**Product**
A hose-fed washing drone that sprays facades and windows from a lance.

**Who needs it and why**
- Small facade-cleaning firms, ordering from our catalogue.
- They wash walls that a ladder can't reach and a lift can't stand beside. The pump stays on the ground.

**What it must do**
- Carry a 28 kg downward pull from hose, water and drag.
- Take its spray water at up to 280 bar.
- Work 0.28 h (17 min) per charge on a low facade, where the hose pull averages 5 kg, at a mean 4,500 W from a 52 V supply. With the full pull, at least 8 min.
- Keep the nozzle at least 0.4 m ahead of any propeller tip.
- Tilt the spray from the remote, at least 15° down and 8° up from level.
- If the tilt loses power while parked, the nozzle must stay off the ground.

**Transport**
- At most 45 kg without hose, for a two-person lift.
- Packs into 1.4 x 1.4 x 0.8 m of van floor, with the lance taken off. Apart from the lance, it packs and unpacks by hand, without tools.

**Must mate with**
- Pressure-washer hose to EN 857 2SC DN6: 13.4 mm outside, least bend radius 75 mm.
- Hose coupling M22 x 1.5 with a 14 mm spigot.
- Pump delivering 15 L/min at 280 bar.

**Environment**
- Outdoors, in its own spray and detergent, landing on paving or grass.

**Volume and maker**
- 150 a year, built to order.
- We are a small metalworking and plastics shop. We don't lay up or press composites, and each aircraft is assembled by hand on a bench.

## Design

**What the hose does to the aircraft**

I budget 32 kg for the aircraft, but my piece-by-piece sum comes nearer 37 kg, so I size for that. With 28 kg of hose pull it takes off at about 65 kg, or 635 N. The jet adds recoil: 0.25 kg/s at 237 m/s is 59 N, which the aircraft holds by leaning about 5°.

Three more cases matter: a hose that snags at full thrust, a landing at three times the aircraft's own weight on one side's two legs, and 280 bar in every water joint.

**How many rotors**

A 914 mm propeller on a 100 x 15 mm outrunner should give about 200 N at 7 N m, still to be tested. Four of them would save about 5 kg, but would hover at 147 N each, with a thrust of only 1.36 times the weight. Six hover at 106 N each and have 1.9 times the weight.

At 100 rpm/V the motor gives 0.0955 N m/A, so 7 N m needs 73 A. Motor and controller bear 80 A, under a tenth more; if the thrust test draws more than that, both must be larger. Hover takes an estimated 3.7 N m against 4.5 N m rated. The propellers are driven directly, and each motor carries its shaft in two sealed bearings.

The motors stand 980 mm fore and aft of the centre and 900 mm out along side arms swept by 10°. Neighbouring discs clear each other by 86 mm or more.

**Getting 2.9 m of aircraft into a van**

Folding the arms down fails: a rear arm reaches 713 mm from its hinge to its lamp, and its axis is only 575 mm above the floor. I fold them level instead. The front side roots are 70 mm longer than the rear ones, so the folded side arms lie next to each other. Side arms turn 100°, and the nose and tail arms 93°, which keeps them off their neighbours' threads.

Full thrust bends a rear hinge with 200 N x 0.645 m = 129 N m. A hinge pin alone could carry this only between fork ears about 19 mm apart, where 0.1 mm of play becomes 3.4 mm at the motor. So the 6 mm pin only guides the arm and, by its drag, holds it folded. A hand-turned sleeve on an M54 x 2 thread pulls a 15° cone home and bridges the split. Hinge halves are 7075, turned and milled. The 40 x 36 mm carbon arm is bought tube; 125 N m where it starts, over 2,161 mm³, is 58 MPa.

The propeller blades turn on shoulder screws between a nylon washer and disc springs, so they also fold by hand.

**A body of tubes and flat plates**

Square 50 mm root tubes and two side beams are bolted between decks 50 mm apart. Tubes are sawn and drilled in jigs. The decks are 3 mm phenolic laminate, which is bought as sheet, routes cleanly and doesn't conduct beside the power leads. Carbon sheet would be stiffer; I accept the softer deck and must test the frame's stiffness. The payload plate is 7075, because the lance bends it.

Two 7-cell packs in series hold 2 x 25.9 V x 28 Ah = 1,450 Wh. They stand in a bent aluminium cage 90 mm behind the centre, against the weight of the lance ahead.

**Where the hose hangs**

Hung from the lance's coupling, the hose would pull 275 N about 130 mm behind the pivot: 36 N m against a drive rated at 14 N m. It hangs instead from an eye on a bar almost under the aircraft's centre, with a slack bend of 100 mm radius up to the lance.

The bar is 16 mm square tube on bolts 162 mm apart. It sees 11.1 N m over 183 mm³ at its drilled middle, or 61 MPa. A snag at full thrust pulls about 840 N and gives about 186 MPa, while the alloy yields at about 240 MPa. That pull is 86 kg, and an M6 eye is rated at only 75 kg, so the eye is M8, rated at 140 kg.

The bar hangs from clamps on two 18 mm carbon rails, tied to the legs by bent cross tubes. Each rail takes half the pull near the middle of a 665 mm span: 23 N m over 363 mm³, or 63 MPa. A snag makes that 192 MPa, a strength the tube's supplier must confirm before release. Each leg is 25 x 1.2 mm aluminium. The landing case puts 540 N on it, 116 mm to the side of its socket: 63 N m over 510 mm³, or 123 MPa, even without help from the cross tubes.

**A lance that tilts and mustn't drop**

The nozzle's end is 1,764 mm ahead of the pivot. I estimate the lance's moment at 8.4 N m. A 150 kg cm servo through 18 and 54 teeth gives 14 N m rated and 42 N m peak. Without power, though, a bare servo drive would let the tip fall to the floor at about 11° down. A spring pulling 128 N at 52 mm takes 6.7 N m, so by this sum, which omits the hose's stiffness, the lance comes to rest about 6° down. A buffered pin in a slot of the wheel stops it 1° beyond each end of its travel.

Carbon tubes take the lance's bending, and stainless liners screwed into the ferrules take the water's thrust. At 28 MPa over an 8 mm circle that is 1.4 kN, or about 96 MPa at the liner's thread root. The lance's own joints that come apart are M14 x 1.5 with O-rings. A 1.2 mm orifice passes about 15 L/min.

**Parts shaped by 150 a year**

Six arms make 900 motor mounts, enough for an extrusion of their own; it holds the controller under the motor. The tee halves, 2,400 a year, are moulded, as are the lamp caps and the drive housing. The two covers are vacuum formed over one tool, which asks for draft and round edges. The board case and terminal box have rooms and channels that would need complex tools, so they are sintered. Motors, controllers, blades, servo, batteries, radar, camera and radio units are bought.

**Power and leads in the wet**

Battery leads of 25 mm² run to a potted board with six motor outlets and three fused auxiliary ones. Full-load hover draws about 165 A. Arm leads run inside the tubes and cross each hinge in a braided sleeve with slack, neither of which is modelled yet. Two power modules feed the flight controller, and either carries it alone. Motor windings are sealed, and plugs are packed with grease. The battery bay is open to the spray, so the packs are bought sealed to IP65, and each of their plugs has a rubber ring, squeezed from 2 to 1.5 mm in the socket's mouth.

**Building and servicing it**

The board is potted first. It goes onto the lower decks with the beams, leads and root tubes, and the upper decks close the frame. Leg sockets, cage, legs and rack follow. Each arm is finished on the bench, screwed into its root and plugged in through a deck window. Propellers, satellite antennas and covers come next, then batteries, lance and hose. With the covers off, an arm comes out by its hinge screws, its power plug and its signal lead.

**Check against the brief**

- 28 kg pull: met by calculation, with 1.9 times the weight in thrust; thrust to be tested.
- 280 bar: met by calculation; of the parts we make, the socket ferrule's mouth, 18 mm over 14.4 mm, sees most, 128 MPa in hoop, and 303 steel yields at 190 MPa or more. Each lance is to be pressure-tested.
- 0.28 h at 4,500 W and 52 V: 1,450 Wh x 0.87 / 4,500 W = 0.28 h, with nothing in hand; to be tested, with larger packs if it falls short. Full pull: about 9 min at 8,600 W; to be tested.
- Nozzle ahead of the tips: met, 0.44 m at 20° down and 0.54 m level, for 0.4 m.
- Tilt: met, 20° down and 10° up, for 15° and 8°.
- Parked without power: not shown. The sum puts the tip about 150 mm up, but omits the bent hose's stiffness, which must be measured and may need a stronger spring.
- Mass: met at about 37 kg of 45 kg, though 16% over my own budget.
- Packed size: met, about 1.2 x 1.15 x 0.71 m in 1.4 x 1.4 x 0.8 m.
- Folding by hand: met; sleeves, arms and blades turn without tools.
- Hose and coupling: met; the hose bends at 100 mm, and 75 mm is its least.
- Pump flow: about 15 L/min by calculation; to be tested.
- Spray and detergent: to be tested; the battery bay is open, but its packs and plugs are sealed.
- Landing on paving or grass: to be tested, on rubber pads under the legs.

Weak spots: the lance has no breakaway and mustn't touch the wall. The flight controller must therefore stop the aircraft when the radar reads 2.1 m; the level nozzle reaches 1.6 m ahead of the radar, which leaves it 0.5 m. On the ground, a command beyond about 11° down drives it into the floor. The sleeves have no latch, only an O-ring brake. The packs are in series, so losing one stops all the motors, and the motor supply has no fuse beyond the packs' own protection.

The lance's reach to the floor stays open: before release, the flight controller must be set to refuse such a command on the ground. Two needs are missed, and the model that follows doesn't have their remedies:

1. The aircraft must be able to land on one pack. This takes two sealed 14-cell, 14 Ah packs in parallel, each fused, kept from charging the other, and good for 165 A alone; the supplier must confirm that current. The second pair of leads, the fuses and a terminal for two lugs have to be worked out.
2. Each sleeve needs a spring latch that opens by hand. It has to catch wherever the cone comes tight, as a twelfth of a turn already moves the sleeve by 0.17 mm, and it has to clear the decks and the folded arms.

Both hold up its release. So does the test of the radar's stop in gusts, through the spray and with the lance tilted down across the radar's view.

design.py (build123d, millimetres) builds the pieces and their assembly, and ends with product, the parts list, where each made piece names the folder of its shop programs. Its other words: bodies: what moves as one, the first standing still; joins: how the copies of a body hold; joints: a tree, each at 0 in the pose drawn; stops: copies that meet at the end of a range; couples: gears, screws, belts and cables; springs: their two ends; cables: drawn only; order: each copy with the way it comes from, and how far; show: about six seconds of the product at work; yearly: how many are made in a year; spec: the ratings, loads, sizes and flows of such a product; drives: what moves each axis; tools: tool points with their payload; balances: it walks, flies, swims or balances. Part 1 of 5:

FILE: design.py
"""Six-rotor, hose-fed facade washing drone. +y is forward, along the lance; the feet stand on z = 0."""
import functools
import math
from collections import namedtuple

from build123d import *


# ---------------------------------------------------------------- threads and holes
PITCH = {2.5: 0.45, 3: 0.5, 4: 0.7, 5: 0.8, 6: 1.0, 8: 1.25}
CLEAR = {2.5: 2.9, 3: 3.4, 4: 4.5, 5: 5.5, 6: 6.6, 8: 9}
CAP_HEAD = {2.5: (4.5, 2), 3: (5.5, 2.5), 4: (7, 3), 5: (8.5, 4), 6: (10, 5), 8: (13, 6)}  # ISO 4762: head, key
LOCK_NUT = {3: (5.5, 2.4, 4), 4: (7, 3.2, 5), 5: (8, 4.7, 6.2), 6: (10, 5.2, 7)}  # ISO 10511: flats, hexagon, height
LEAD_IN, DRAFT = 0.5, 1
UP, DOWN = (0, 0, 1), (0, 0, -1)
BASE = (Align.CENTER, Align.CENTER, Align.MIN)
HANG = (Align.CENTER, Align.CENTER, Align.MAX)

# A hole that starts at "at" and runs "along". kind: drill, ream, tap (through) or blind (tapped, with a drill point).
Bore = namedtuple("Bore", "at along d depth kind", defaults=["drill"])

# ---------------------------------------------------------------- body
ARM_Z = 575
ROOT, ROOT_WALL = 50, 2.5
SHEET_T = 3  # all routed plates
FLOOR_Z, ROOF_Z = ARM_Z - ROOT / 2, ARM_Z + ROOT / 2  # the inner faces of the two decks
SWEEP, SIDE_Y = 10, 361  # the side arms: their angle, and where their axes cross the centre line
SIDE_MOTOR, END_MOTOR = 900, 980
SIDE_ROOT_START, SHORT_ROOT_END, LONG_ROOT_END = 90, 232, 302
END_ROOT_START, END_ROOT_END = 372, 452
ROOT_EDGE, ROOT_GAUGE = 12, 16  # screws in the top and bottom of a root tube: from its ends, from its axis
ROOT_SIDE_SCREWS = (7, 19)  # from its outer end
BEAM_X, BEAM_W, BEAM_L, BEAM_WALL = 145, 30, 690, 1.5
BEAM_BOLT_Y, SPACER_D, SPACER_WALL = 330, 8, 1.2
BEAM_WINDOW_Y, BEAM_WINDOW, BEAM_WINDOW_R = 277, (64, 36), 8  # wire way
CROSS_Y, CROSS_W, CROSS_WALL, CROSS_BOLT_X = 222, 20, 2, 60
LEAD_HOLE_X, LEAD_HOLE_D, LEAD_PITCH, DATA_RISE = 111.5, 30, 11.2, 9  # battery leads
DECK_BACK, DECK_NOSE, CHEEK_END = 211, 446, SHORT_ROOT_END - 5
DECK_WINDOW_Y, DECK_WINDOW = 295, (220, 100)
DROP_HOLE, DROP_HOLE_D, DROP_RECESS_D = (62, 335), 25, 34  # leads to the rack

COVER_Z, COVER_WALL, COVER_DRAFT, COVER_EDGE_R = 544, 2, 3, 8
COVER_PLAN = [(170, 204, 14), (170, 262, 60), (228, 354, 30), (112, 440, 30), (42, 453, 60)]  # x, y, corner radius
COVER_ROOF = [(180, 116, 133), (280, 100, 128), (380, 70, 114), (470, 42, 93)]  # y, half width and height of the ridge
COVER_WING_X, COVER_WING_H = 250, 72
NOTCH_H, NOTCH_R, NOSE_NOTCH_W, SIDE_NOTCH_X, NOTCH_LEAN, NOTCH_Y = 62, 6.5, 62, (144.5, 206), 4, 362
COVER_STEP_Y, COVER_STEP_R = 245, 3
SEAL_W, SEAL_H, SEAL_SQUEEZE = 7, 8, 1
POST_W, POST_BACK, POST_SCREW = 10, 19, 13  # measured in from the cover's rim

# ---------------------------------------------------------------- folding joint; x = 0 is the split, +x outward
TUBE_D, TUBE_BORE = 40, 36
SPLIT = 23  # from the root tube's end
SHANK, SHANK_L, SHANK_BORE, FLANGE_D, FLANGE_T = 44.7, 25, 34, 60, 3
LOCK_THREAD, LOCK_PITCH = 54, 2  # M54 x 2 on the hinge root
RUN_OUT_D, RUN_OUT_W, SLEEVE_MOUTH = 50.4, 3.5, 54.4
WIRE_BORE, WIRE_FLARE, KNUCKLE_D, KNUCKLE_L, KNUCKLE_BORE = 23, 1, 51, 21, 31
SPIGOT_END, SPIGOT_BORE, GLUE_LINE = 110, 33, 0.15
CONE_X, CONE_ANGLE = 11, 15  # the sleeve wedges on this cone and bridges the split without play
PIN_Y, PIN_D, PIN_L, PIN_GRIP, LUG, LUG_CHAMFER = 17.5, 6, 24, 0.04, 6, 3.5  # a coiled pin, whose drag of about 3 N m holds a folded arm
TONGUE_H, FORK_GAP, EAR_H, RELIEF_DEPTH, RELIEF_Y = 14, 14.1, 24, 10.5, 8
TONGUE_BACK, FLAT_Y, FLAT_R = 24.3, 10.5, 3.2
FOLD, NOSE_FOLD = 100, 93  # the nose and tail arms stop short of their neighbours' threads
FLANGE_X = FLANGE_T - SPLIT
SLEEVE_D, SLEEVE_START, SLEEVE_END, SLEEVE_TAPER, SLEEVE_NOSE_D = 63, FLANGE_X + 0.5, 39.5, 22, 52
FLUTES, FLUTE_DEPTH, FLUTE_R, FLUTE_ARC, FLUTE_START = 12, 2, 8.2, 2, -15.5
SLEEVE_LIP, BRAKE_X, BRAKE_GROOVE_D, BRAKE_GROOVE_W = (22, 29.5), 25.5, 43.5, 2.8  # a greased O-ring 40 x 2 on the arm brakes the sleeve over all its travel
RING_D, RING_L, RING_GROOVES, RING_BOLTS = 46, 40, (12, 28), (7, 34)
RING_X = SLEEVE_END + 30
SLEEVE_TRAVEL = 33
SLEEVE_STOP = RING_X - SLEEVE_TRAVEL  # a shoulder in the nose
BOLT_GUARD = (6, 3.2, 39)  # a nylon tube keeps each cross bolt from the leads and the carbon

# ---------------------------------------------------------------- power unit; x = 0 is the motor's axis, z = 0 the arm's
TUBE_END = 10
MOUNT_START, MOUNT_END, MOUNT_RING_D, MOUNT_BORE = -78, 40, 45, 40.1
MOUNT_W, MOUNT_BELLY, MOUNT_TOP, MOUNT_NECK = 52, 23.5, 46, (15, 16)
MOUNT_FLANGE_W, MOUNT_FLANGE_T, MOUNT_FLANGE_R = 80, 4, 48
MOUNT_LUG_W, MOUNT_LUG_Z, MOUNT_SLIT, PINCH_Z, PINCH_X = 14, -33, 2, -27.5, (-62, -12)
MOUNT_LUG_L, MOUNT_CORE, MOUNT_BOLT_X, MOUNT_BOLT_HOLE = 16, 38.5, -37, 3.1  # the tube stops on a shoulder, and a close-fitting cross bolt sets the motor upright
MOUNT_CHAMBER = [(4, 23.7, 0.6), (15, 18.2, 2), (23, 23.7, 0.6)]
ESC_ROOM, ESC_Z, ESC_END = (48, 18), 34.5, -4
WIRE_WAY_X, WIRE_WAY_Z, WIRE_WAY = 23, 15, (24, 24)
MOTOR_SCREWS = (48, 66)
CAP_L, CAP_WALL, CAP_SPIGOT, LAMP_D, LAMP_STEM = 12, 3, 3, 32, 24
MOTOR_D, MOTOR_H, STATOR_D, STATOR_H, STATOR_Z, SLOTS, POLES = 108, 46, 100, 15, 15, 36, 42
SHAFT_D, TOWER_D, TOWER_H, BEARING_D, BEARING_W, BEARING_Z = 12, 34, 34, 28, 8, (4, 26)  # 6001
HUB_BASE, HUB_GAP, HUB_CAP_T, HUB_W, HUB_BOSS, HUB_SCREWS = 15, 13, 4, 28, 44, (12, 30)
PIVOT_X, PROP_D, BLADE_ROOT_L, BLADE_ROOT_W, BLADE_ROOT_T, BLADE_FOLD = 28, 914, 26, 27, 9.7, 91.5
HUB_CORNER, HUB_FILLET, WASHER_T, DISC_H = 2.5, 5.2, 2, 0.9
HUB_POCKET_D, HUB_FLOOR, BLADE_PIN_D, BLADE_PIN_L, BLADE_PIN_SEAT = 22, 5, 8, 20, 2.9  # each blade's shoulder screw stands in a seat in the hub
BLADE_ROWS = [(46, 36, 9, 8.5), (80, 58, 18.5, 7.5), (120, 74, 14, 7), (180, 72, 10, 6), (260, 60, 7, 4.8), (340, 46, 5.5, 3.5),
              (400, 33, 4.5, 2.6), (PROP_D / 2 - PIVOT_X, 15, 4, 1.6)]  # from the pivot: chord, blade angle, thickness; the pitch of 9 inches suits the motor

# ---------------------------------------------------------------- landing gear and rack
LEG_D, LEG_WALL, LEG_BEND_R, LEG_LEAN = 25, 1.2, 50, 15
LEG_Y, LEG_TOP, KNEE_Z, TOE_Y, HEEL_Y, ARCH_Y, ARCH_Z = 245, 544, 450, 425, 205, 118, 108
PAD_D, PAD_BORE, PAD_L, PAD_Y = 36, LEG_D - 1, 110, 288
SOCKET_D, SOCKET_H, SOCKET_FLANGE_T, SOCKET_BOLTS, LEG_BOLT_Z = 32, 47, 5, 48, 520
RAIL_D, RAIL_BORE, RAIL_X, RAIL_Z, TEE_Z, CROSS_TUBE_WALL, CROSS_BEND_R = 18, 14, 96, 224, 240, 1.5, 54
TEE_WALL, TEE_GAP, TEE_BRANCH, TEE_BOSS_D = 3, 0.25, 46, 9
LEG_TEE_L, LEG_TEE_BOLTS, RAIL_TEE_L, RAIL_TEE_BOLTS = 48, (0, 34), 40, (21, 37)
TEE_PEG_D, TEE_PEG_L = 3, 2  # a peg in each rail tee half stands in a hole of the cross tube and keeps the rack from sliding sideways
CLAMP_L, CLAMP_H, CLAMP_W, CLAMP_BORE, CLAMP_SLIT, CLAMP_SCREWS, CLAMP_Y = 41, 26, 12, RAIL_D + 0.05, 1.5, 30, (8, 272)
PLATE_Z = RAIL_Z + CLAMP_H / 2
PLATE_TOP = PLATE_Z + SHEET_T
PLATE_PLAN = [(119, -16, 5), (119, 26, 5), (92, 30, 12), (60, 62, 20), (60, 92, 20), (82, 112, 20), (82, 248, 8), (119, 256, 5), (119, 286, 5)]
PLATE_WINDOWS = [((0, 73), 42, 126, 8), ((-58, 185), 28, 100, 8), ((60, 190), 22, 100, 8)]  # middle, width, length, corner radius
HOSE_D, HOSE_BEND_R, HOSE_GRIP_D, HOSE_GRIP_Y, SLING_D = 13.4, 100, 16, (-400, -600), 3  # hose EN 857 2SC DN6, least bend radius 75
ANCHOR_W, ANCHOR_WALL, ANCHOR_R, ANCHOR_L = 16, 1.5, 2, 178  # the hose hangs from this bar, under the centre of mass
ANCHOR_SPACER_D, ANCHOR_SPACER_WALL, ANCHOR_SPACER_L = 12, 2.5, ANCHOR_W - 2 * ANCHOR_WALL - 0.2
ANCHOR_Z = RAIL_Z - (CLAMP_H + ANCHOR_W) / 2
EYE_D, EYE_BORE, EYE_COLLAR, EYE_THREAD_L = 36, 20, 20, 8.5  # DIN 582, M8
EYE_SPACER_BORE = 8.5
RADAR_Z, RADAR_PLATE, RADAR_SCREWS, RADAR_CLAMP_X = 216, (92, 74), (76, 58), 22

# ---------------------------------------------------------------- lance and its drive
LANCE_Z, PIVOT_Y, PIVOT_Z, LANCE_RANGE = 350, 215, 334, (-20, 10)
MODULE, WHEEL_TEETH, PINION_TEETH, WHEEL_W, BACKLASH = 1.5, 54, 18, 8, 0.1
PINION_Z = PIVOT_Z - MODULE * (WHEEL_TEETH + PINION_TEETH) / 2
PINION_X, PINION_W, PINION_HUB_D, PINION_HUB_L, SERVO_SHAFT_D, SERVO_FLAT, PINION_PLAY = 2, 10, 20, 8, 8, 3, 0.02
CRADLE_W, CRADLE_Y, CRADLE_Z, CRADLE_HUB_D, CRADLE_SLIT = 22, (-22, 30), (-22, 35), 18, 1.5  # from the pivot
CRADLE_SCREWS, WHEEL_SCREWS, WHEEL_SEAT = [(-12, 29), (20, 29)], [(15, 0), (0, -15), (-12, -9)], 3.6
STOP_R, STOP_ANGLE, BUFFER_D, STOP_SLOT_W = 29, 220, 12, 13  # a buffered pin in a slot of the wheel stops the lance 1 degree beyond each end of its range
SPRING_ARM, SPRING_PIN_Z, SPRING_POST_L, SPRING_POST_NECK, SPRING_POST_TIP = 52, 248, 50, 6, 4
SPRING_WIRE, SPRING_D, SPRING_COILS, SPRING_FREE, SPRING_TENSION = 3.5, 30, 12.75, 86, 60  # hooks at right angles; 130 N with the lance level; it balances the lance 6 degrees lower
SPRING_X, SPRING_NOTCH_Y, SPRING_NOTCH_Z = -3.5, 180, 258  # the coils pass beside the wheel, in a notch of the left side plate
PIVOT_D, PIVOT_L, PIVOT_WASHER, BUSH_D, BUSH_FLANGE, END_PLAY = 8, 40, (12, 6.4, 1.6), 10, 1, 0.1
LEFT_X = -CRADLE_W / 2 - BUSH_FLANGE - END_PLAY  # the inner faces of the side plates
RIGHT_X = LEFT_X - 2 * SHEET_T + PIVOT_L  # the pivot's shoulder lies in both plates
HUB_END = RIGHT_X - END_PLAY - BUSH_FLANGE
SERVO, SERVO_Y, SERVO_SCREWS = (45, 66, 30), 197, (74, 17)
BRACKET, BRACKET_T, BRACKET_L, BRACKET_HOLE, BRACKET_Y = 20, 4, 14, 13, (182, 215, 248)
HOUSING_X, HOUSING_STEP_X, HOUSING_Y, HOUSING_WALL, HOUSING_DROP, HOUSING_SET_BACK = (-26, 78), 32, (124, 275), 2, 28, 2
HOUSING_ROOF = [(HOUSING_Y[1], 394, 26), (165, 384, 30), (HOUSING_Y[0], 340, 12)]  # y, z, corner radius
HOUSING_SCREWS = [(-12, 280), (50, 278), (-31, 252), (-31, 142), (50, 121)]
COUPLING_ROOM = 42
SERVO_SOCKET = (52, 330)  # x, z
WATER_THREAD, WATER_PITCH, WATER_BORE, MALE_L, NECK_D, NECK_W = 14, 1.5, 8, 12, 11.2, 3  # M14 x 1.5 lance joint with an O-ring 11 x 2
UNION_AF, UNION_L, UNION_Y, UNION_SHANK_D, UNION_SHANK_L = 19, 86, 200, 18, 58
PIPE_SEAT, PIPE_THREAD_L, PIPE_CORNER, PIPE_TAIL, PIPE_BEND, PIPE_BEND_R = 14, 16, 148, 60, 60, 30
PIPE_FRONT = UNION_Y + PIPE_SEAT
NIPPLE_AF, NIPPLE_HEX, NIPPLE_L, HOSE_THREAD, HOSE_SPIGOT = 22, 20, 35, 22, 14  # M22 x 1.5 pressure-washer coupling with a 14 mm spigot
HOSE_END_L = 46
STUB_D, STUB_L, STUB_BORE = 17, 114, 7
SOCKET_FERRULE_D, SOCKET_FERRULE_L, FERRULE_NECK_D, FERRULE_NECK_L, FERRULE_AF = 22, 70, 18, 18, 19
PLUG_FERRULE_D, PLUG_FERRULE_L, TIP_FERRULE_L = 21, 40, 28
LANCE_D, LANCE_BORE, LINER_D, LINER_BORE, TUBE_SEAT, TUBE_GLUE = 18, 16, 8, 5.6, 36, 0.1
LINER_PITCH, LINER_THREAD_L, LINER_SEAT, FERRULE_BORE = 0.75, 12, 10, 7.2  # each liner is screwed into both its ferrules and takes the water's thrust; the carbon tube takes the bending
SECTION_Y = (UNION_Y + UNION_L + STUB_L, 975, 1850)  # the shoulders of the lance's joints
NOZZLE_L, NOZZLE_BORE, ORIFICE = 129, 6, 1.2  # 15 L/min and 60 N of recoil at 280 bar

# ---------------------------------------------------------------- batteries and electrics
PACK, PACK_Z, PACK_Y = (196, 100, 285), 362, (-148, -32)
PACK_PLUG, PACK_SOCKET, PLUG_L, PLUG_GRIP = (45, 34), (34, 16), 18, 0.04
PACK_PLUG_BODY, PACK_LEAD_Z = (40, 26, 32), 20
PLUG_SEAL = (1.5, 3)  # thickness, as squeezed in the socket's mouth, and height
CAGE_T, CAGE_R, CAGE_PLAY, CAGE_SKIRT, CAGE_RETURN, CAGE_TAB = 1.5, 2, 0.5, 20, 16, 60
CAGE_X = PACK[0] / 2 + CAGE_PLAY
CAGE_Y = sum(PACK_Y) / 2
CAGE_L = PACK_Y[1] - PACK_Y[0] + PACK[1] + 2 * CAGE_PLAY
CAGE_WINDOWS, CAGE_WINDOW_W, CAGE_WALL_TOP = [(378, 462), (476, 570)], 78, 586
CAGE_SCREW_Y, CAGE_SCREW_Z, GUIDE_Z, GUIDE = 80, 349, (400, 560), (12, 15, 200)
GUIDE_NOSE, CAGE_LIP, CAGE_LIP_W, CAGE_FLARE = (5, 14), 12, 11, 30  # they lead a pack in from 5 mm aside
STRAP_W, STRAP_T, STRAP_X, STRAP_TAIL_X = 25, 1.5, (110, 122), 30
BOARD, BOARD_R, BOARD_T, BOARD_Y, BOARD_HOLES, BOARD_LIFT = (140, 86), 4, 2.4, 280, (100, 76), 4
BOARD_Z = FLOOR_Z + BOARD_LIFT
CASE_WALL, CASE_GAP, CASE_H, CASE_SCREWS, CASE_EAR_T, POTTING_H = 1.5, 1, 10, (156, 76), 3, 9.4
OUTLETS = [(0, 25, 0), (30, 25, 0), (-30, 25, 0), (52, -8, -90), (52, 18, -90), (-52, 18, 90)]  # x, y, turn
AUX_OUTLETS = [(-61, -29, 90), (61, -29, -90), (-61, -9, 90)]  # two flight supplies and the servo's
OUTLET_PINS, OUTLET_PIN_D, AUX_PINS, AUX_PIN_D, TERMINAL_PINS, TERMINAL_PIN_D, TERMINAL_ROWS = 10.9, 3.8, 5, 1.9, 2.54, 1.5, 7  # XT90PW, XT30PW, and terminals of 7 x 7 pins
CAPACITORS, CAPACITOR_D, CAPACITOR_PINS, FUSE_BACK = [(32, -18), (32, -2)], 12.5, 5, 11
SURGE_AT, RESISTOR_AT, LED_AT = (26, -34), (-6, -36), (-13, -36)
TERMINAL_AT, TERMINAL_PITCH, TERMINAL_W, TERMINAL_H = (8, -3), 26, 18, 14
TERMINALS = [(TERMINAL_AT[0], TERMINAL_AT[1] + s * TERMINAL_PITCH / 2) for s in (-1, 1)]
BOX_ROOM, BOX_WALL, BOX_H, BOX_TAIL, BOX_TAIL_H, BOX_SCREWS, BOX_GRIP = 18.6, 1.5, 29.5, 40, 16, (16, 34), 0.6
COUPLERS, COUPLER_X, COUPLER_PAD = [(-1, 272), (-1, 297), (1, 297)], 114, (12, 26, 8)  # side and y of the three front arms' plugs
TRAY, TRAY_SCREWS, TRAY_SLOT, TRAY_SLOT_Y = (150, 124), (110, 112), (124, 8), 47
CAMERA_Y, CAMERA_SCREWS = 405, (62, 26)
ROD_AT, ROD_L = (181, 345), 135
GNSS_AT, GNSS_SCREWS = 250, 32
MAIN_D, POWER_D, PHASE_D, SIGNAL_D, COAX_D = 11, 5.5, 4, 3, 2  # 25, 6 and 4 mm2 of silicone wire; screened cores; coaxial
TRIM_T, TRIM_LIP = 1, 2.5
TIES = (30, 105, 165)  # down the right front leg from its knee
CONNECTOR_D, CONNECTOR_L, SERVO_CONNECTOR_Z = 8, 40, 450

Arm = namedtuple("Arm", "y heading start end motor fold spin blades kind")
ARMS = [Arm(0, 90, END_ROOT_START, END_ROOT_END, END_MOTOR, 1, 1, -33, "End"),
        Arm(SIDE_Y, 180 - SWEEP, SIDE_ROOT_START, LONG_ROOT_END, SIDE_MOTOR, 1, -1, 55, "Front"),
        Arm(-SIDE_Y, 180 + SWEEP, SIDE_ROOT_START, SHORT_ROOT_END, SIDE_MOTOR, -1, 1, 85, "Rear"),
        Arm(0, 270, END_ROOT_START, END_ROOT_END, END_MOTOR, 1, -1, -12, "End"),
        Arm(-SIDE_Y, -SWEEP, SIDE_ROOT_START, SHORT_ROOT_END, SIDE_MOTOR, 1, 1, 106, "Rear"),
        Arm(SIDE_Y, SWEEP, SIDE_ROOT_START, LONG_ROOT_END, SIDE_MOTOR, -1, -1, 57, "Front")]
END_ARM, FRONT_ARM, REAR_ARM = ARMS[:3]


# ================================================================ helpers
def sin(a):
    return math.sin(math.radians(a))


def cos(a):
    return math.cos(math.radians(a))


def tan(a):
    return math.tan(math.radians(a))


def grid(w, h):
    return [(i * w / 2, j * h / 2) for i in (1, -1) for j in (1, -1)]


def both_sides(points):
    return [(s * x, y) for x, y in points for s in (1, -1)]


def rounded(corners, plane=Plane.XY):
    """A polygon through (x, y, corner radius)."""
    with BuildSketch() as sketch:
        Polygon(*[c[:2] for c in corners], align=None)
        for x, y, r in corners:
            if r:
                fillet(sketch.vertices().sort_by_distance((x, y, 0))[0], r)
    face = sketch.face()
    return plane * (face if face.normal_at().Z > 0 else -face)


def mirrored(half):
    return [*half, *[(-x, y, r) for x, y, r in half[::-1]]]


def half_section(outside, inside=None, plane=Plane.XZ):
    """What a turned piece is revolved from: its outside and its bore as (radius, position)."""
    inside = inside or [(0, outside[0][1]), (0, outside[-1][1])]
    with BuildSketch(plane) as sketch:
        Polygon(*outside, *inside[::-1], align=None)
    return sketch.sketch


ALONG_X = Plane(origin=(0, 0, 0), x_dir=(0, 1, 0), z_dir=(0, 0, -1))  # for pieces turned about X


def drill_depth(hole):
    return hole.depth + 3 * PITCH[hole.d] if hole.kind == "blind" else hole.depth


def cutters(holes):
    """The room that drills and taps take out."""
    out = []
    for hole in holes:
        r = hole.d / 2
        line = [(r, -0.5), (r, hole.depth)]
        if hole.kind == "blind":
            core = r - PITCH[hole.d] / 2
            line += [(core, hole.depth), (core, drill_depth(hole))]
        tip = line[-1][1] + (line[-1][0] / tan(59) if hole.kind == "blind" else 0)
        with BuildPart() as cutter:
            revolve(half_section(line, [(0, -0.5), (0, tip)]), Axis.Z)
        out.append(Plane(hole.at, z_dir=hole.along) * cutter.solid())
    return out


def plate_holes(points, d, thickness=SHEET_T, kind="drill"):
    return [Bore((x, y, thickness), DOWN, d, thickness, kind) for x, y in points]


def gear_outline(teeth):
    """Involute teeth at 20 degrees, the first on +x."""
    pitch = MODULE * teeth / 2
    base, tip, root = pitch * cos(20), pitch + MODULE, pitch - 1.25 * MODULE
    involute = lambda r: math.degrees(math.tan(math.acos(base / r)) - math.acos(base / r))
    half = lambda r: 90 / teeth - math.degrees(BACKLASH / 2 / pitch) + involute(pitch) - involute(max(r, base))
    start = max(base, root)
    radii = [start + (tip - start) * k / 4 for k in range(5)]
    polar = lambda r, a: (r * cos(a), r * sin(a))
    with BuildSketch() as sketch:
        with BuildLine():
            for a in [360 * k / teeth for k in range(teeth)]:
                for side in (-1, 1):
                    Spline(*[polar(r, a + side * half(r)) for r in radii])
                    if root < base:
                        Line(polar(root, a + side * half(base)), polar(base, a + side * half(base)))
                ThreePointArc(polar(tip, a - half(tip)), polar(tip, a), polar(tip, a + half(tip)))
                ThreePointArc(polar(root, a + half(root)), polar(root, a + 180 / teeth), polar(root, a + 360 / teeth - half(root)))
        make_face()
    return sketch.sketch


# ================================================================ body
def on_side_arm(s, across):
    return s * cos(SWEEP) - across * sin(SWEEP), SIDE_Y + s * sin(SWEEP) + across * cos(SWEEP)


def post_place(first, side):
    """The middle of a facet of the cover's rim, with x pointing out of it."""
    (x0, y0, _), (x1, y1, _) = COVER_PLAN[first:first + 2]
    return Pos(side * (x0 + x1) / 2, (y0 + y1) / 2) * Rot(0, 0, math.degrees(math.atan2(x0 - x1, side * (y1 - y0))))


POSTS = [post_place(first, side) for first in (1, 3) for side in (1, -1)]
POST_HOLES = [tuple((p * Pos(-POST_SCREW, 0)).position)[:2] for p in POSTS]
ROOT_BOLTS = both_sides([on_side_arm(SIDE_ROOT_START + ROOT_EDGE, s * ROOT_GAUGE) for s in (1, -1)] + [(ROOT_GAUGE, END_ROOT_START + ROOT_EDGE)])
CHEEK_HOLES = both_sides([on_side_arm(SHORT_ROOT_END - ROOT_EDGE, s * ROOT_GAUGE) for s in (1, -1)])
NOSE_HOLES = both_sides([(ROOT_GAUGE, END_ROOT_END - ROOT_EDGE)])
BEAM_BOLTS = both_sides([(BEAM_X, BEAM_BOLT_Y), (CROSS_BOLT_X, CROSS_Y)])
LEG_BOLTS = both_sides([(BEAM_X, LEG_Y + s * SOCKET_BOLTS / 2) for s in (1, -1)])
DECK_HOLES = plate_holes(ROOT_BOLTS + CHEEK_HOLES + NOSE_HOLES + BEAM_BOLTS + POST_HOLES, CLEAR[4]) + plate_holes(LEG_BOLTS, CLEAR[5])
TRAY_AT = [(x, DECK_WINDOW_Y + y) for x, y in grid(*TRAY_SCREWS)]
CASE_AT = [(x, BOARD_Y + y) for x, y in grid(*CASE_SCREWS)]
CAMERA_AT = [(x, CAMERA_Y + y) for x, y in grid(*CAMERA_SCREWS)]
UPPER_DECK_HOLES = DECK_HOLES + plate_holes(TRAY_AT, CLEAR[3]) + plate_holes(CAMERA_AT, CLEAR[6])  # the last let a driver reach the camera's screws
LOWER_DECK_HOLES = DECK_HOLES + plate_holes(CAMERA_AT, CLEAR[3]) + plate_holes(both_sides([ROD_AT]), CLEAR[6])
REAR_DECK_HOLES = DECK_HOLES + plate_holes(CASE_AT, CLEAR[3])
DECK_PLAN = [(163, DECK_BACK, 6), (163, 264, 50), (212, 341, 12), (*on_side_arm(186, -ROOT / 2), 3.5), (*on_side_arm(CHEEK_END, -ROOT / 2), 3),
             (*on_side_arm(CHEEK_END, ROOT / 2), 3), (*on_side_arm(144, ROOT / 2), 6), (109, 433, 23), (41, DECK_NOSE, 50)]


def make_upper_deck():
    with BuildPart() as deck:
        extrude(rounded(mirrored(DECK_PLAN)), SHEET_T)
        with BuildSketch():
            with Locations((0, DECK_WINDOW_Y)):
                RectangleRounded(*DECK_WINDOW, 20)
        extrude(amount=SHEET_T, mode=Mode.SUBTRACT)
        add(cutters(UPPER_DECK_HOLES), mode=Mode.SUBTRACT)
    return deck.part


def make_lower_deck():
    with BuildPart() as deck:
        extrude(rounded(mirrored(DECK_PLAN)), SHEET_T)
        with Locations((*DROP_HOLE, SHEET_T)):  # thinned to the grommet's groove
            CounterBoreHole(DROP_HOLE_D / 2, DROP_RECESS_D / 2, SHEET_T - CROSS_WALL)
        add(cutters(LOWER_DECK_HOLES), mode=Mode.SUBTRACT)
    return deck.part


def make_rear_lower_deck():
    with BuildPart() as deck:
        extrude(rounded(mirrored(DECK_PLAN)), SHEET_T)
        add(cutters(REAR_DECK_HOLES), mode=Mode.SUBTRACT)
    return deck.part


def box_section(w, h, wall, plane, r=1):
    with BuildSketch(plane) as sketch:
        RectangleRounded(w, h, r)
        Rectangle(w - 2 * wall, h - 2 * wall, mode=Mode.SUBTRACT)
    return sketch.sketch


BEAM_BOLT_ROW = [(s * y, d) for s in (1, -1) for y, d in [(BEAM_BOLT_Y, 4), *[(y, 4) for y in PACK_Y], *[(LEG_Y + k * SOCKET_BOLTS / 2, 5) for k in (1, -1)]]]
SIDE_BEAM_HOLES = ([Bore((0, y, ROOT / 2), DOWN, SPACER_D + 0.2, BEAM_WALL) for y, _ in BEAM_BOLT_ROW]
                   + [Bore((0, y, -ROOT / 2), UP, CLEAR[d], BEAM_WALL) for y, d in BEAM_BOLT_ROW])


def make_side_beam():
    with BuildPart() as beam:
        extrude(box_section(BEAM_W, ROOT, BEAM_WALL, Plane.XZ), BEAM_L / 2, both=True)
        with BuildSketch(Plane.YZ):
            with Locations((BEAM_WINDOW_Y, 0), (-BEAM_WINDOW_Y, 0)):
                RectangleRounded(*BEAM_WINDOW, BEAM_WINDOW_R)
        extrude(amount=-BEAM_W, mode=Mode.SUBTRACT)
        add(cutters(SIDE_BEAM_HOLES), mode=Mode.SUBTRACT)
    return beam.part


def make_beam_spacer():
    """Drops through the beam's top wall and takes the bolt's clamping force."""
    return make_sleeve(SPACER_D, SPACER_D - 2 * SPACER_WALL, ROOT - BEAM_WALL)


CROSS_L = 2 * BEAM_X - BEAM_W - 1
CROSS_BEAM_HOLES = [Bore((s * CROSS_BOLT_X, 0, ROOT / 2), DOWN, CLEAR[4], ROOT) for s in (1, -1)] + [Bore((-LEAD_HOLE_X, CROSS_W / 2, 0), (0, -1, 0), LEAD_HOLE_D, CROSS_W)]


def cross_beam(wall, holes):
    with BuildPart() as beam:
        extrude(box_section(CROSS_W, ROOT, wall, Plane.YZ), CROSS_L / 2, both=True)
        add(cutters(holes), mode=Mode.SUBTRACT)
    return beam.part


def make_cross_beam():
    return cross_beam(CROSS_WALL, CROSS_BEAM_HOLES)


def make_front_cross_beam():
    return cross_beam(BEAM_WALL, CROSS_BEAM_HOLES[:2])


def root_tube_holes(arm):
    """x = 0 is the tube's outer end."""
    rows = [-ROOT_EDGE, arm.start + ROOT_EDGE - arm.end] + [SHORT_ROOT_END - ROOT_EDGE - arm.end] * (arm.kind == "Front")
    holes = [Bore((x, s * ROOT_GAUGE, ROOT / 2), DOWN, CLEAR[4], ROOT) for x in rows for s in (1, -1)]
    if arm.kind != "End":
        holes += [Bore((-x, ROOT / 2, 0), (0, -1, 0), CLEAR[4], ROOT) for x in ROOT_SIDE_SCREWS]
    if arm.kind == "Front":
        holes += [Bore((GNSS_AT - arm.end + x, y, ROOT / 2), DOWN, 2.5, ROOT_WALL + 2, "tap") for x, y in grid(GNSS_SCREWS, GNSS_SCREWS)]
        holes += [Bore((GNSS_AT - arm.end, 0, ROOT / 2), DOWN, 10, ROOT_WALL + 2)]
    return holes


def root_tube(arm):
    with BuildPart() as tube:
        extrude(box_section(ROOT, ROOT, ROOT_WALL, Plane.YZ), arm.start - arm.end)
        add(cutters(root_tube_holes(arm)), mode=Mode.SUBTRACT)
    return tube.part


def make_end_root_tube():
    return root_tube(END_ARM)


def make_front_root_tube():
    return root_tube(FRONT_ARM)


def make_rear_root_tube():
    return root_tube(REAR_ARM)


def cover_inside(z):
    """How far the cover's inner wall lies in from the rim, at a height above the lower deck."""
    return COVER_WALL + (FLOOR_Z - COVER_Z + z) * tan(COVER_DRAFT)


INWARD = (-cos(COVER_DRAFT), 0, -sin(COVER_DRAFT))
COVER_SCREW = Vector(-cover_inside(ROOT / 2), 0, ROOT / 2)
COVER_SCREW_SEAT = COVER_SCREW - Vector(INWARD) * COVER_WALL * cos(COVER_DRAFT)
POST_BORES = [Bore((-POST_SCREW, 0, ROOT), DOWN, 4, 11, "blind"), Bore((-POST_SCREW, 0, 0), UP, 4, 11, "blind"), Bore(tuple(COVER_SCREW), INWARD, 3, 8, "blind")]


def make_cover_post():
    with BuildPart() as post:
        with BuildSketch(Plane.XZ):
            Polygon((-POST_BACK, 0), (-cover_inside(0), 0), (-cover_inside(ROOT), ROOT), (-POST_BACK, ROOT), align=None)
        extrude(amount=POST_W / 2, both=True)
        add(cutters(POST_BORES), mode=Mode.SUBTRACT)
    return post.part


def roof_section(y, ridge, height, drop):
    """Across the cover: a crowned ridge, a crease, and hollow shoulders that run out to the wings."""
    ridge -= 0.4 * drop  # keeps the wall even on the shoulders
    run, fall = COVER_WING_X - ridge, height - COVER_WING_H
    half = [(0, height + 3), (ridge / 2, height + 2.2), (ridge - 10, height), (ridge, height - 2.5), (ridge + 12, height - 2.5 - 0.17 * fall),
            (ridge + 0.4 * run, COVER_WING_H + 0.42 * fall), (ridge + 0.7 * run, COVER_WING_H + 0.16 * fall), (COVER_WING_X, COVER_WING_H)]
    with BuildSketch(Plane.XZ.offset(-y)) as sketch:
        with BuildLine():
            crown = Spline(*[(-x, z - drop) for x, z in half[:0:-1]], *[(x, z - drop) for x, z in half])
            Polyline(crown @ 1, (COVER_WING_X, -40), (-COVER_WING_X, -40), crown @ 0)
        make_face()
    return sketch.sketch


@functools.cache
def cover_body(inset, below=0):
    """The solid cover, or the room inside it; "below" carries its walls on under the rim."""
    with BuildPart() as body:
        with BuildSketch(Plane.XY.offset(-below)):
            add(rounded(mirrored(COVER_PLAN)))
            if inset or below:
                offset(amount=below * tan(COVER_DRAFT) - inset)
        extrude(amount=150 + below, taper=COVER_DRAFT)
        loft([roof_section(*row, inset) for row in COVER_ROOF], mode=Mode.INTERSECT)
        roof = max((f for f in body.faces() if f.center().Z > COVER_WING_H), key=lambda f: f.area)
        fillet(roof.edges(), COVER_EDGE_R - inset)
    return body.part


def notch_outline(left, right, lean):
    return rounded([(x - z * tan(lean), z, r) for x, z, r in [(left, -10, 0), (right, -10, 0), (right, NOTCH_H, NOTCH_R), (left, NOTCH_H, NOTCH_R)]], Plane.XZ.offset(-NOTCH_Y))


NOTCHES = [notch_outline(-NOSE_NOTCH_W / 2, NOSE_NOTCH_W / 2, 0), notch_outline(*SIDE_NOTCH_X, NOTCH_LEAN), notch_outline(-SIDE_NOTCH_X[1], -SIDE_NOTCH_X[0], -NOTCH_LEAN)]
COVER_HOLES = [Bore(tuple((p * Pos(COVER_SCREW_SEAT) * Pos(0, 0, FLOOR_Z - COVER_Z)).position), tuple((Rot(p.orientation) * Pos(INWARD)).position), CLEAR[3], 4) for p in POSTS]


def make_cover():
    with BuildPart() as cover:
        add(cover_body(0))
        add(cover_body(COVER_WALL, 1), mode=Mode.SUBTRACT)
        for notch in NOTCHES:  # over the arms' roots
            extrude(notch, -100, mode=Mode.SUBTRACT)
        with BuildSketch(Plane.YZ):  # the step over the beams
            with Locations((COVER_STEP_Y - 40, 0)):
                RectangleRounded(80, 2 * NOTCH_H, COVER_STEP_R)
        extrude(amount=COVER_WING_X, both=True, mode=Mode.SUBTRACT)
        add(cutters(COVER_HOLES), mode=Mode.SUBTRACT)
    return cover.part


def make_cover_seal():
    """Stuck along the upper deck's edge, where the cover's wall ends above it."""
    rim = cover_inside(ROOT + SHEET_T + SEAL_H / 2) - SEAL_SQUEEZE
    with BuildPart() as seal:
        with BuildSketch():
            offset(rounded(mirrored(COVER_PLAN)), -rim)
            offset(rounded(mirrored(COVER_PLAN)), -rim - SEAL_W, mode=Mode.SUBTRACT)
            split(bisect_by=Plane.XZ.offset(-COVER_STEP_Y - SEAL_W))
        extrude(amount=SEAL_H)
    return seal.part


# ================================================================ folding joint
THREAD_X, SHANK_END, WIRE_MOUTH = FLANGE_X + RUN_OUT_W, -SPLIT - SHANK_L, WIRE_BORE / 2 + WIRE_FLARE
HINGE_ROOT_OUT = [(FLANGE_D / 2 - 1, SHANK_END), (FLANGE_D / 2, SHANK_END + 1), (FLANGE_D / 2, FLANGE_X), (RUN_OUT_D / 2, FLANGE_X), (RUN_OUT_D / 2, THREAD_X),
                  (LOCK_THREAD / 2, THREAD_X), (LOCK_THREAD / 2, (KNUCKLE_D - LOCK_THREAD) / 2), (KNUCKLE_D / 2, 0), (KNUCKLE_D / 2, LUG)]
HINGE_ROOT_IN = [(SHANK_BORE / 2 + 1, SHANK_END), (SHANK_BORE / 2, SHANK_END + 1), (SHANK_BORE / 2, -RELIEF_DEPTH - 4.5), (WIRE_BORE / 2, -RELIEF_DEPTH - 1.5),
                 (WIRE_BORE / 2, -WIRE_FLARE), (WIRE_MOUTH, 0), (WIRE_MOUTH, LUG)]
HINGE_ROOT_HOLES = ([Bore((-SPLIT - ROOT_EDGE, j * ROOT_GAUGE, s * SHANK / 2), (0, 0, -s), 4, 8.5, "blind") for j in (1, -1) for s in (1, -1)]
                    + [Bore((-SPLIT - x, s * SHANK / 2, 0), (0, -s, 0), 4, 9, "tap") for x in ROOT_SIDE_SCREWS for s in (1, -1)]
                    + [Bore((0, PIN_Y, TONGUE_H / 2), DOWN, PIN_D, TONGUE_H)])


def beside_lug(way, height):
    """All that lies beyond the split, but for a hinge lug of that height with its two chamfers."""
    flat = LUG - LUG_CHAMFER
    with BuildPart() as waste:
        with Locations((way * LUG, 0, 0)):
            Box(2 * LUG, FLANGE_D, FLANGE_D)
        with BuildSketch():
            Polygon(*[(way * x, PIN_Y + y) for x, y in [(0, -LUG), (flat, -LUG), (LUG, -flat), (LUG, flat), (0, LUG + flat)]][::way], align=None)
        extrude(amount=height / 2, both=True, mode=Mode.SUBTRACT)
    return waste.part


def make_hinge_root():
    with BuildPart() as root:
        revolve(half_section(HINGE_ROOT_OUT, HINGE_ROOT_IN, ALONG_X), Axis.X)
        with BuildSketch(Plane.YZ.offset(-SPLIT)):  # the square shank
            Circle(FLANGE_D)
            Rectangle(SHANK, SHANK, mode=Mode.SUBTRACT)
        extrude(amount=-SHANK_L, mode=Mode.SUBTRACT)
        with BuildSketch(Plane.YZ.offset(-RELIEF_DEPTH)) as relief:  # room for the knuckle's ears, on each side of the tongue
            with Locations((RELIEF_Y, 0)):
                Rectangle(FLANGE_D, FLANGE_D, align=(Align.MIN, Align.CENTER))
            Rectangle(2 * TONGUE_BACK, TONGUE_H, mode=Mode.SUBTRACT)
            fillet(relief.vertices().sort_by_distance((0, 0, 0))[:2], FLAT_R)
        extrude(amount=RELIEF_DEPTH + LUG, mode=Mode.SUBTRACT)
        add(beside_lug(1, TONGUE_H), mode=Mode.SUBTRACT)
        add(cutters(HINGE_ROOT_HOLES), mode=Mode.SUBTRACT)
    return root.part


def on_cone(x):
    return KNUCKLE_D / 2 - (x - CONE_X) * tan(CONE_ANGLE), x


SPIGOT_R = TUBE_BORE / 2 - GLUE_LINE
KNUCKLE_OUT = [(KNUCKLE_D / 2, -LUG), on_cone(CONE_X), on_cone(KNUCKLE_L), (SPIGOT_R, KNUCKLE_L), (SPIGOT_R, SPIGOT_END - LEAD_IN), (SPIGOT_R - LEAD_IN, SPIGOT_END)]
KNUCKLE_IN = [(WIRE_MOUTH, -LUG), (WIRE_MOUTH, 0), (WIRE_BORE / 2, WIRE_FLARE), (WIRE_BORE / 2, CONE_X), (KNUCKLE_BORE / 2, CONE_X), (KNUCKLE_BORE / 2, KNUCKLE_L + 8),
              (SPIGOT_BORE / 2, KNUCKLE_L + 12), (SPIGOT_BORE / 2, SPIGOT_END - 0.3), (SPIGOT_BORE / 2 + 0.3, SPIGOT_END)]
KNUCKLE_HOLES = ([Bore((0, PIN_Y, EAR_H / 2), DOWN, PIN_D, EAR_H)]
                 + [Bore((RING_X + x, TUBE_BORE / 2, 0), (0, -1, 0), BOLT_GUARD[0], TUBE_BORE) for x in RING_BOLTS])


def slot_depth(fold):
    """The rim of the slot's floor meets the tongue's back at that angle."""
    return round((TONGUE_BACK - PIN_Y - (KNUCKLE_D / 2 - PIN_Y) * cos(fold)) / sin(fold), 2)


def knuckle(fold):
    with BuildPart() as part:
        revolve(half_section(KNUCKLE_OUT, KNUCKLE_IN, ALONG_X), Axis.X)
        add(beside_lug(-1, EAR_H + 2), mode=Mode.SUBTRACT)
        with BuildSketch(Plane.YZ.offset(slot_depth(fold))):  # the slot, whose floor stops the fold, and flats for the pin's drill
            with Locations((PIN_Y, 0)):
                Rectangle(20, FORK_GAP)
            with Locations((FLAT_Y + 10, EAR_H / 2 + 10), (FLAT_Y + 10, -EAR_H / 2 - 10)):
                RectangleRounded(20, 20, FLAT_R)
        extrude(amount=-slot_depth(fold) - LUG, mode=Mode.SUBTRACT)
        add(cutters(KNUCKLE_HOLES), mode=Mode.SUBTRACT)
    return part.part


def make_hinge_knuckle():
    return knuckle(FOLD)


def make_nose_knuckle():
    return knuckle(NOSE_FOLD)


SLEEVE_OUT = [(SLEEVE_D / 2 - 0.5, SLEEVE_START), (SLEEVE_D / 2, SLEEVE_START + 0.5), (SLEEVE_D / 2, SLEEVE_TAPER), (SLEEVE_NOSE_D / 2, SLEEVE_END)]
SLEEVE_THREAD_X, SLEEVE_RELIEF, SLEEVE_RELIEF_D, SLEEVE_CORE_R = THREAD_X + 1, 8, 55, LOCK_THREAD / 2 - 0.54 * LOCK_PITCH
LIP_R, BRAKE_GROOVE = TUBE_D / 2 + 0.2, (BRAKE_X - BRAKE_GROOVE_W / 2, BRAKE_X + BRAKE_GROOVE_W / 2)
SLEEVE_ENTRY = [(SLEEVE_MOUTH / 2 + LEAD_IN, SLEEVE_START), (SLEEVE_MOUTH / 2, SLEEVE_START + LEAD_IN), (SLEEVE_MOUTH / 2, SLEEVE_THREAD_X)]
SLEEVE_SEAT = [on_cone(CONE_X - (SLEEVE_CORE_R - KNUCKLE_D / 2) / tan(CONE_ANGLE)), on_cone(SLEEVE_LIP[0]), (LIP_R, SLEEVE_LIP[0])]
SLEEVE_IN = [*SLEEVE_ENTRY, (LOCK_THREAD / 2, SLEEVE_THREAD_X), (LOCK_THREAD / 2, 0), (SLEEVE_RELIEF_D / 2, 0), (SLEEVE_RELIEF_D / 2, SLEEVE_RELIEF), (SLEEVE_CORE_R, SLEEVE_RELIEF), *SLEEVE_SEAT,
             (LIP_R, BRAKE_GROOVE[0]), *[(BRAKE_GROOVE_D / 2, x) for x in BRAKE_GROOVE], (LIP_R, BRAKE_GROOVE[1]),
             (LIP_R, SLEEVE_LIP[1]), (RING_D / 2 - 1, SLEEVE_LIP[1]), (RING_D / 2 - 1, SLEEVE_STOP), (RING_D / 2 + 0.5, SLEEVE_STOP), (RING_D / 2 + 0.5, SLEEVE_END)]
FLUTE_PATH_R = SLEEVE_D / 2 - FLUTE_DEPTH + FLUTE_R


def make_lock_sleeve():
    """A union nut: it screws onto the hinge root, and its cone centres the knuckle and draws it against the root's face. Thread and cone are anodised and greased."""
    with BuildPart() as sleeve:
        revolve(half_section(SLEEVE_OUT, SLEEVE_IN, ALONG_X), Axis.X)
        with BuildSketch(Plane.YZ.offset(FLUTE_START)):
            with BuildLine(mode=Mode.PRIVATE):
                path = CenterArc((0, 0), FLUTE_PATH_R, -FLUTE_ARC / 2, FLUTE_ARC)
            with PolarLocations(0, FLUTES):
                SlotArc(path, 2 * FLUTE_R)
        extrude(amount=SLEEVE_END - FLUTE_START, mode=Mode.SUBTRACT)
    return sleeve.part


RING_GROOVE_W, RING_GROOVE_DEPTH = 1.5, 0.7
RING_OUT = [(RING_D / 2 - 0.4, 0), (RING_D / 2, 0.4),
            *[(RING_D / 2 - down, x + on) for x in RING_GROOVES for down, on in [(0, 0), (RING_GROOVE_DEPTH, 0), (RING_GROOVE_DEPTH, RING_GROOVE_W), (0, RING_GROOVE_W)]],
            (RING_D / 2, RING_L - 0.8), (RING_D / 2 - 0.8, RING_L)]
RING_IN = [(TUBE_D / 2 + 0.1, 0), (TUBE_D / 2 + 0.1, RING_L - 0.5), (TUBE_D / 2 + 0.6, RING_L)]
RING_HOLES = [Bore((x, RING_D / 2, 0), (0, -1, 0), CLEAR[3], RING_D) for x in RING_BOLTS]


def make_stop_ring():
    with BuildPart() as ring:
        revolve(half_section(RING_OUT, RING_IN, ALONG_X), Axis.X)
        add(cutters(RING_HOLES), mode=Mode.SUBTRACT)
    return ring.part


def arm_tube_length(arm):
    return arm.motor + TUBE_END - arm.end - SPLIT - KNUCKLE_L


def make_arm_tube(arm):
    with BuildPart() as tube:
        with BuildSketch(Plane.YZ.offset(KNUCKLE_L)):
            Circle(TUBE_D / 2)
            Circle(TUBE_BORE / 2, mode=Mode.SUBTRACT)
        extrude(amount=arm_tube_length(arm))
        chamfer(tube.faces().sort_by(Axis.X)[-1].outer_wire().edges(), 0.3)
        bolts = [RING_X + x for x in RING_BOLTS] + [arm.motor + MOUNT_BOLT_X - arm.end - SPLIT]  # drilled in one jig
        add(cutters([Bore((x, TUBE_D / 2, 0), (0, -1, 0), BOLT_GUARD[0], TUBE_D) for x in bolts]), mode=Mode.SUBTRACT)
    return tube.part


# ================================================================ power unit
def mount_outline():
    """The clamp ring and the controller's housing above it."""
    with BuildSketch() as sketch:
        Circle(MOUNT_RING_D / 2)
        add(rounded(mirrored([(*MOUNT_NECK, 0), (MOUNT_W / 2, MOUNT_BELLY, 4), (MOUNT_W / 2, MOUNT_TOP, 0)])))
    return sketch.sketch


def mount_section():
    with BuildSketch() as sketch:
        add(mount_outline())
        with Locations((0, MOUNT_TOP - MOUNT_FLANGE_T / 2)):
            RectangleRounded(MOUNT_FLANGE_W, MOUNT_FLANGE_T, 1)
        with Locations((0, MOUNT_LUG_Z + 10)):
            RectangleRounded(MOUNT_LUG_W, 20, 2)
        Circle(MOUNT_CORE / 2, mode=Mode.SUBTRACT)
        add([rounded([(s * y, z, r) for y, z, r in MOUNT_CHAMBER]) for s in (1, -1)], mode=Mode.SUBTRACT)
        with Locations((0, ESC_Z)):
            RectangleRounded(*ESC_ROOM, 2, mode=Mode.SUBTRACT)
    return sketch.sketch


MOUNT_HOLES = ([Bore((x, y, MOUNT_TOP), DOWN, CLEAR[4], MOUNT_FLANGE_T) for x, y in grid(*MOTOR_SCREWS)]
               + [Bore((x, MOUNT_LUG_W / 2, PINCH_Z), (0, -1, 0), CLEAR[4], MOUNT_LUG_W / 2) for x in PINCH_X]
               + [Bore((x, -MOUNT_SLIT / 2, PINCH_Z), (0, -1, 0), 4, (MOUNT_LUG_W - MOUNT_SLIT) / 2, "tap") for x in PINCH_X]
               + [Bore((MOUNT_BOLT_X, s * MOUNT_RING_D / 2, 0), (0, -s, 0), MOUNT_BOLT_HOLE, MOUNT_RING_D / 4) for s in (1, -1)])
LUG_GAPS = [(PINCH_X[0] + MOUNT_LUG_L / 2, PINCH_X[1] - MOUNT_LUG_L / 2), (PINCH_X[1] + MOUNT_LUG_L / 2, MOUNT_END + 8)]


def lug_gap(x0, x1):
    """The rib under the clamp is cut away between the pinch screws' lugs."""
    top, bottom = -MOUNT_RING_D / 2 - 0.2, MOUNT_LUG_Z - 8
    return rounded([(x0, bottom, 6), (x1, bottom, 6), (x1, top, 6), (x0, top, 6)], Plane.XZ)


def motor_foot():
    """What is left of the flange, seen from above."""
    with BuildSketch() as sketch:
        Circle(MOUNT_FLANGE_R)
        with Locations((MOUNT_START, 0)):
            Rectangle(-MOUNT_START, MOUNT_W, align=(Align.MIN, Align.CENTER))
        fillet(sketch.vertices().filter_by_position(Axis.X, -MOUNT_FLANGE_R, 0), 6)
    return sketch.sketch

def make_motor_mount():
    with BuildPart() as mount:
        extrude(Plane.YZ.offset(MOUNT_START) * mount_section(), MOUNT_END - MOUNT_START, dir=(1, 0, 0))
        with BuildSketch(Plane.XY.offset(MOUNT_TOP)):
            Rectangle(300, 120)
            add(motor_foot(), mode=Mode.SUBTRACT)
        extrude(amount=-MOUNT_FLANGE_T, mode=Mode.SUBTRACT)
        with BuildSketch(Plane.XY.offset(MOUNT_TOP)):  # wire way from the arm to the controller and the motor
            with Locations((WIRE_WAY_X, 0)):
                RectangleRounded(*WIRE_WAY, 6)
        extrude(amount=WIRE_WAY_Z - MOUNT_TOP, mode=Mode.SUBTRACT)
        with BuildSketch(Plane.YZ.offset(TUBE_END)):  # the tube's seat
            Circle(MOUNT_BORE / 2)
        extrude(amount=MOUNT_START - TUBE_END, mode=Mode.SUBTRACT)
        chamfer(mount.faces().sort_by(Axis.X)[0].inner_wires().sort_by(Axis.Z)[0].edges(), LEAD_IN)
        extrude([lug_gap(*gap) for gap in LUG_GAPS], MOUNT_LUG_W, both=True, mode=Mode.SUBTRACT)
        Box(200, MOUNT_SLIT, -MOUNT_LUG_Z, align=HANG, mode=Mode.SUBTRACT)
        add(cutters(MOUNT_HOLES), mode=Mode.SUBTRACT)
    return mount.part


def lamp_cap_room():
    """The hollow in the cap, with the hole for the lamp."""
    with BuildPart() as room:
        with BuildSketch(Plane.XY.offset(-CAP_SPIGOT)) as plan:
            Circle(MOUNT_CORE / 2 - 1.3)
            add(rounded(mirrored([(8, 12, 0), (MOUNT_W / 2 - 2.5, MOUNT_BELLY + 1.5, 3), (MOUNT_W / 2 - 2.5, MOUNT_TOP - 2.5, 2)])))
            fillet(plan.vertices().filter_by_position(Axis.Y, 0, MOUNT_BORE / 2), 2)
        extrude(amount=CAP_SPIGOT + CAP_L - CAP_WALL, taper=DRAFT)
        fillet(room.faces().sort_by(Axis.Z)[-1].edges(), 1)
        Cylinder(LAMP_STEM / 2 + 0.1, CAP_L, align=BASE)
    return room.part


def make_lamp_cap():
    """z = 0 lies on the mount's end."""
    with BuildPart() as cap:
        with BuildSketch() as plan:
            add(mount_outline())
            split(bisect_by=Plane.XZ.offset(0.3 - MOUNT_TOP))  # clear of the motor's base
            fillet(plan.vertices().group_by(Axis.Y)[-1], 3)
        extrude(amount=CAP_L, taper=DRAFT)
        with BuildSketch():  # spigot in the clamp's bore
            Circle(MOUNT_CORE / 2 - 0.15)
            with Locations((0, MOUNT_BORE / 2)):
                Rectangle(MOUNT_BORE, 20, mode=Mode.SUBTRACT)
        extrude(amount=-CAP_SPIGOT, taper=DRAFT)
        add(lamp_cap_room(), mode=Mode.SUBTRACT)
    return cap.part


def make_lamp():
    with BuildPart() as lamp:
        Cylinder(LAMP_D / 2, 16, align=BASE)
        fillet(lamp.edges().sort_by(Axis.Z)[-1], 11)
        Cylinder(LAMP_STEM / 2, 9, align=HANG)
    return lamp.part


def make_speed_controller():
    with BuildPart() as esc:
        with BuildSketch(Plane.YZ.offset(MOUNT_START)):
            with Locations((0, ESC_Z)):
                RectangleRounded(ESC_ROOM[0] - 0.4, ESC_ROOM[1] - 0.4, 2)
        extrude(amount=ESC_END - MOUNT_START)
        with BuildSketch(Plane.YZ.offset(MOUNT_START)):  # its finned end closes the housing
            with Locations((0, (MOUNT_TOP + MOUNT_BELLY) / 2)):
                RectangleRounded(MOUNT_W, MOUNT_TOP - MOUNT_BELLY, 3)
        extrude(amount=-7)
        with Locations((MOUNT_START - 7, 0, ESC_Z)):
            with GridLocations(0, 6, 1, 7):
                Box(8, 3, 30, mode=Mode.SUBTRACT)
    return esc.part


def make_motor_base():
    with BuildPart() as base:
        revolve(half_section([(MOUNT_FLANGE_R, 0), (MOUNT_FLANGE_R + 3, 3), (MOUNT_FLANGE_R + 3, 9), (36, 9), (36, 4), (TOWER_D / 2 + 2, 4), (TOWER_D / 2 + 2, STATOR_Z), (TOWER_D / 2, STATOR_Z), (TOWER_D / 2, TOWER_H)],
                             [(BEARING_D / 2, 0), (BEARING_D / 2, BEARING_Z[0] + BEARING_W), (12, BEARING_Z[0] + BEARING_W), (12, BEARING_Z[1]), (BEARING_D / 2, BEARING_Z[1]), (BEARING_D / 2, TOWER_H)]), Axis.Z)
        with Locations((WIRE_WAY_X + 3, 0)):  # the phase leads come in here
            Box(12, 16, 8, mode=Mode.SUBTRACT)
        with Locations(*grid(*MOTOR_SCREWS)):
            Hole(2)
    return base.part


def make_motor_stator():
    with BuildPart() as stator:
        with BuildSketch(Plane.XY.offset(STATOR_Z)):
            Circle(STATOR_D / 2)
            with PolarLocations(STATOR_D / 2 - 6, SLOTS, 180 / SLOTS):
                Rectangle(16, 3, mode=Mode.SUBTRACT)
            with PolarLocations(26, 6, 30):
                Circle(6, mode=Mode.SUBTRACT)
            Circle(TOWER_D / 2, mode=Mode.SUBTRACT)
        extrude(amount=STATOR_H)
    return stator.part


def make_motor_winding():
    """The coils' end turns above and below the teeth, joined through the slots."""
    with BuildPart() as winding:
        with BuildSketch(Plane.XZ):
            with Locations((42.5, STATOR_Z + STATOR_H / 2)):
                RectangleRounded(11, STATOR_H + 8, 3)
        revolve(axis=Axis.Z)
        add(make_motor_stator(), mode=Mode.SUBTRACT)
    return winding.part


def make_motor_bearing():  # 6001-2RS
    with BuildPart() as bearing:
        with BuildSketch(Plane.XZ):
            with Locations(((BEARING_D + SHAFT_D) / 4, BEARING_W / 2)):
                Rectangle((BEARING_D - SHAFT_D) / 2, BEARING_W)
                with Locations((0, BEARING_W / 2), (0, -BEARING_W / 2)):
                    Rectangle(3, 1, mode=Mode.SUBTRACT)
        revolve(axis=Axis.Z)
    return bearing.part


def make_motor_rotor():
    """The bell with its shaft."""
    r, top = MOTOR_D / 2, MOTOR_H
    with BuildPart() as rotor:
        with BuildSketch(Plane.XZ):
            Polygon((0, 1), (8, 1), (8, BEARING_Z[0]), (SHAFT_D / 2 - 0.01, BEARING_Z[0]), (SHAFT_D / 2 - 0.01, TOWER_H), (8, TOWER_H), (8, TOWER_H + 2), (22, TOWER_H + 2), (26, top - 3), (r - 7, top - 3),
                    (r - 1.5, top - 8), (r - 1.5, 11), (r, 11), (r, top - 7), (r - 7, top), (SHAFT_D / 2 - 0.02, top), (SHAFT_D / 2 - 0.02, top + 4), (0, top + 4), align=None)
        revolve(axis=Axis.Z)
        with Locations((0, 0, top - 5.5)):  # cooling vents
            with PolarLocations(r - 3, 12):
                Box(14, 16, 2.5, mode=Mode.SUBTRACT)
        with Locations(*grid(*HUB_SCREWS)):
            Hole(2)
    return rotor.part


def make_motor_magnets():
    with BuildPart() as magnets:
        with BuildSketch(Plane.XY.offset(STATOR_Z - 1)):
            Circle(MOTOR_D / 2 - 1.5)
            Circle(STATOR_D / 2 + 0.5, mode=Mode.SUBTRACT)
            with PolarLocations(STATOR_D / 2 + 0.5, POLES):
                Rectangle(2.4, 1.2, mode=Mode.SUBTRACT)
        extrude(amount=STATOR_H + 2)
    return magnets.part


def hub_outline():
    with BuildSketch() as sketch:
        SlotCenterToCenter(2 * PIVOT_X, HUB_W)
        RectangleRounded(HUB_W, HUB_BOSS, HUB_CORNER)
        fillet([v for v in sketch.vertices() if abs(abs(v.X) - HUB_W / 2) + abs(abs(v.Y) - HUB_W / 2) < 0.01], HUB_FILLET)
    return sketch.sketch


PIVOTS = both_sides([(PIVOT_X, 0)])
HUB_HOLES = (plate_holes(grid(*HUB_SCREWS), CLEAR[4], HUB_BASE + HUB_GAP) + plate_holes([(0, 0)], SHAFT_D, HUB_FLOOR, "ream") + plate_holes(PIVOTS, 6, HUB_BASE - BLADE_PIN_SEAT, "tap"))
HUB_CAP_HOLES = plate_holes(grid(*HUB_SCREWS), CLEAR[4], HUB_CAP_T) + plate_holes(PIVOTS, BLADE_PIN_D + 0.1, HUB_CAP_T, "ream")
HUB_POCKETS = [(0, 0, HUB_POCKET_D, HUB_BASE + HUB_GAP, HUB_FLOOR)] + [(x, y, BLADE_PIN_D + 0.05, HUB_BASE, HUB_BASE - BLADE_PIN_SEAT) for x, y in PIVOTS]  # x, y, diameter, top, floor
